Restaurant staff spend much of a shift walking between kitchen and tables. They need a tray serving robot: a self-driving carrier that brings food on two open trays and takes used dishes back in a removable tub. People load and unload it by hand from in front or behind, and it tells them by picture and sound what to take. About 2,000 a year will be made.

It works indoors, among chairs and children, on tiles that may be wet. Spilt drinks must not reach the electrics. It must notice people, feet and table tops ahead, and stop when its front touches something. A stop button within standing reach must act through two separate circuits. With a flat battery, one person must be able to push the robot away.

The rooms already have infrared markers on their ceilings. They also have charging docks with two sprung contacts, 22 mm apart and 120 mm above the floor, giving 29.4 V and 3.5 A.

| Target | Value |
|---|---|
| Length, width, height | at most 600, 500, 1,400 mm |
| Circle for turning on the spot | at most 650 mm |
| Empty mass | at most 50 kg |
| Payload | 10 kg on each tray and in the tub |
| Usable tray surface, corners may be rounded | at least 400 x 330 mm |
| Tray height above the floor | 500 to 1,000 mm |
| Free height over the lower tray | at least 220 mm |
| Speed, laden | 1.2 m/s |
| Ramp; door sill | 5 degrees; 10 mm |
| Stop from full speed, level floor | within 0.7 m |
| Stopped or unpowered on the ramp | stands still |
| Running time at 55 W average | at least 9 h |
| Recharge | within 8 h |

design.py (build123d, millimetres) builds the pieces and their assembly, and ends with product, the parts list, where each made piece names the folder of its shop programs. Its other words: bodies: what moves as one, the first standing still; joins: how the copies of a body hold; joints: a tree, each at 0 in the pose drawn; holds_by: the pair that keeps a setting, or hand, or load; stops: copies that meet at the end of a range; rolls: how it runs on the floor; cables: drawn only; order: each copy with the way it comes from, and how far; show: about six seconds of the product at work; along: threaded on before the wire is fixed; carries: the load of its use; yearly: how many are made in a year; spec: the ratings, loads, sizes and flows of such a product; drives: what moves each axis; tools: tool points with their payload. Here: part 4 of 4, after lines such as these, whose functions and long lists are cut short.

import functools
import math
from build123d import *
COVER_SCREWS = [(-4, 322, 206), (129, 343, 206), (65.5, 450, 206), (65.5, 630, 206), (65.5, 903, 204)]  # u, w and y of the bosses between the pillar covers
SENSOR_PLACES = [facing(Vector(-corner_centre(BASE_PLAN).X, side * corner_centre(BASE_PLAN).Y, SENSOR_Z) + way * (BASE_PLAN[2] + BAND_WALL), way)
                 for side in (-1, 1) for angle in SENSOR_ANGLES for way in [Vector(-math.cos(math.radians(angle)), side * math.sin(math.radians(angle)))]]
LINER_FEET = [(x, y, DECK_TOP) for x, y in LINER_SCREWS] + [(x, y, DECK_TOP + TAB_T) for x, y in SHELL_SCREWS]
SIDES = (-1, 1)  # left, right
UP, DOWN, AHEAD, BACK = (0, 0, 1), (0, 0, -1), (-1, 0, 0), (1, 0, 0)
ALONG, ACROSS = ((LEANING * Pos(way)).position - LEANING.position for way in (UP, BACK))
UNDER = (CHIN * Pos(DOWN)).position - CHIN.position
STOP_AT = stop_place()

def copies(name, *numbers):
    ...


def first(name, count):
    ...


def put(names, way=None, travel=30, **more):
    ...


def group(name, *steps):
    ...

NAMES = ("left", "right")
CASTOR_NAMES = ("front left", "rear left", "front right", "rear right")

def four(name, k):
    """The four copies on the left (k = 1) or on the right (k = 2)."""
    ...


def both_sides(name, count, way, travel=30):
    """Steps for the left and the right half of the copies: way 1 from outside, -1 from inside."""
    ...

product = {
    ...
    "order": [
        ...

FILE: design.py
        put("Well liner-1", path=[[0, 0, 240], list(ALONG * 700)]), put(first("Liner screw", 4), UP),

        *[step for k, (name, side) in enumerate(zip(NAMES, SIDES), 1) for step in (
            group(f"{name} inner cover", put(f"Inner cover {name}-1"), put(four("Compression limiter", k), (0, -side, 0), 10)), put(f"@{name} inner cover", (0, -side, 0), 60))],
        *[step for k in (1, 2) for step in (
            group(f"support {k}", put(f"Tray support-{k}"), put(copies("Support nut", 2 * k - 1, 2 * k), (0, 1, 0), 10), put(copies("Support nut", 2 * k + 3, 2 * k + 4), (0, -1, 0), 10)),
            put(f"@support {k}", AHEAD, 200))],
        *both_sides("Support screw", 4, 1),
        group("face", put("Face cover-1"), put("Touch screen-1", -ACROSS)),
        group("head", put("Head frame-1"), *both_sides("Frame nut", 2, -1, 10), put(first("Head nut", 4), DOWN, 10), put(first("Chin nut", 4) + first("Speaker nut", 4), -UNDER, 10),
              put(first("Head standoff", 4), -ACROSS, 15), put("Screen computer-1", ACROSS, 100), put(first("Head board screw", 4), ACROSS),
              put([f"Speaker {part}-1" for part in ("frame", "magnet", "cone", "terminals")], UNDER, 50), put(first("Speaker screw", 4), UNDER),
              put("Ceiling camera-1", DOWN), put(first("Ceiling camera screw", 2), UP),
              put("@face", -ACROSS, 40), put(first("Face screw", 4), ACROSS)),
        put("@head", ALONG, 90), *both_sides("Frame screw", 2, 1),
        put("Pillar cover left-1", (0, -1, 0), 50), put("Pillar cover right-1", (0, 1, 0), 50), *both_sides("Cover screw", len(COVER_SCREWS), -1),
        group("head shell", put("Head shell-1"), put(["Emergency stop body-1", "Emergency stop head-1"], STOP_AT.z_axis.direction),
              put("Emergency stop nut-1", -STOP_AT.z_axis.direction), put("Emergency stop contacts-1", -STOP_AT.z_axis.direction)),
        put("@head shell", UP, 240), put("Top cover-1", UP, 100), put(first("Head screw", 4), UP, 70), put("Chin cover-1", UNDER, 70), put(first("Chin screw", 4), UNDER),
        # The band goes on, and its sensors are plugged in, while the base is still open
        put("Bumper-1", DOWN, 80), put(first("Bumper screw", 5), DOWN), put("Nose spacer-1", DOWN), put("Nose washer-1", DOWN), put("Nose screw-1", DOWN),
        *[put(f"Range sensor-{k}", place.z_axis.direction, 15) for k, place in enumerate(SENSOR_PLACES, 1)],
        # Shells and battery go on last, and come off with the robot standing
        group("front shell", put("Front shell-1"), put("Sensor window-1", BACK, 250), put("Light guide-1", path=[[0, 0, 8.5], [-180, 0, 0]]), put("Contact block-1", AHEAD),
              put(first("Charging contact", 2), AHEAD), put(first("Contact washer", 2), BACK), put(first("Contact nut", 2), BACK),
              *[put([f"Ring terminal-{k}", f"Terminal sleeve-{k}"], BACK) for k in (1, 2)], put(copies("Contact nut", 3, 4), BACK)),
        put("@front shell", AHEAD, 260),
        group("rear shell", put("Rear shell-1"), *[put([f"{name} body-1", f"{name} cap-1"], BACK, 50) for name in ("Power switch", "Release button")],
              put("Charge socket-1", BACK, 50), put(["Power switch nut-1", "Charge socket nut-1", "Release button nut-1"], AHEAD, 50)),
        put("@rear shell", BACK, 260), put(first("Shell screw", 4), UP, 240), put(first("Sump plug", len(LINER_FEET)), UP, 15),
        group("battery", put("Battery-1"), put("Battery pad-1", BACK)), put("@battery", BACK, 200), put("Battery door-1", BACK), put(first("Door screw", 2), BACK),
        put(first("Tray", 2), AHEAD, 400), put(first("Tray screw", 8), DOWN), put(first("Tray mat", 2), path=[[0, 0, 15], [-450, 0, 0]]),
        put("Tub-1", path=[[0, 0, 75], [480, 0, 0]]), put("Dish lid-1", path=[[0, 0, 15], [-300, 0, 0]]),
    ],
    "show": [
        {"move": {"power": 2.5}, "seconds": 0.2},
        {"light": True, "seconds": 0.3},
        {"move": {"roll": 700}, "seconds": 2},
        {"move": {f"{name} swivel": 180 for name in CASTOR_NAMES}, "seconds": 1},
        {"move": {"roll": 0}, "seconds": 2},
    ],
    "spec": {"size": [522, 454, 1235], "grams": 38000, "volts": 25.9, "watts": 55, "run_hours": 9},
}
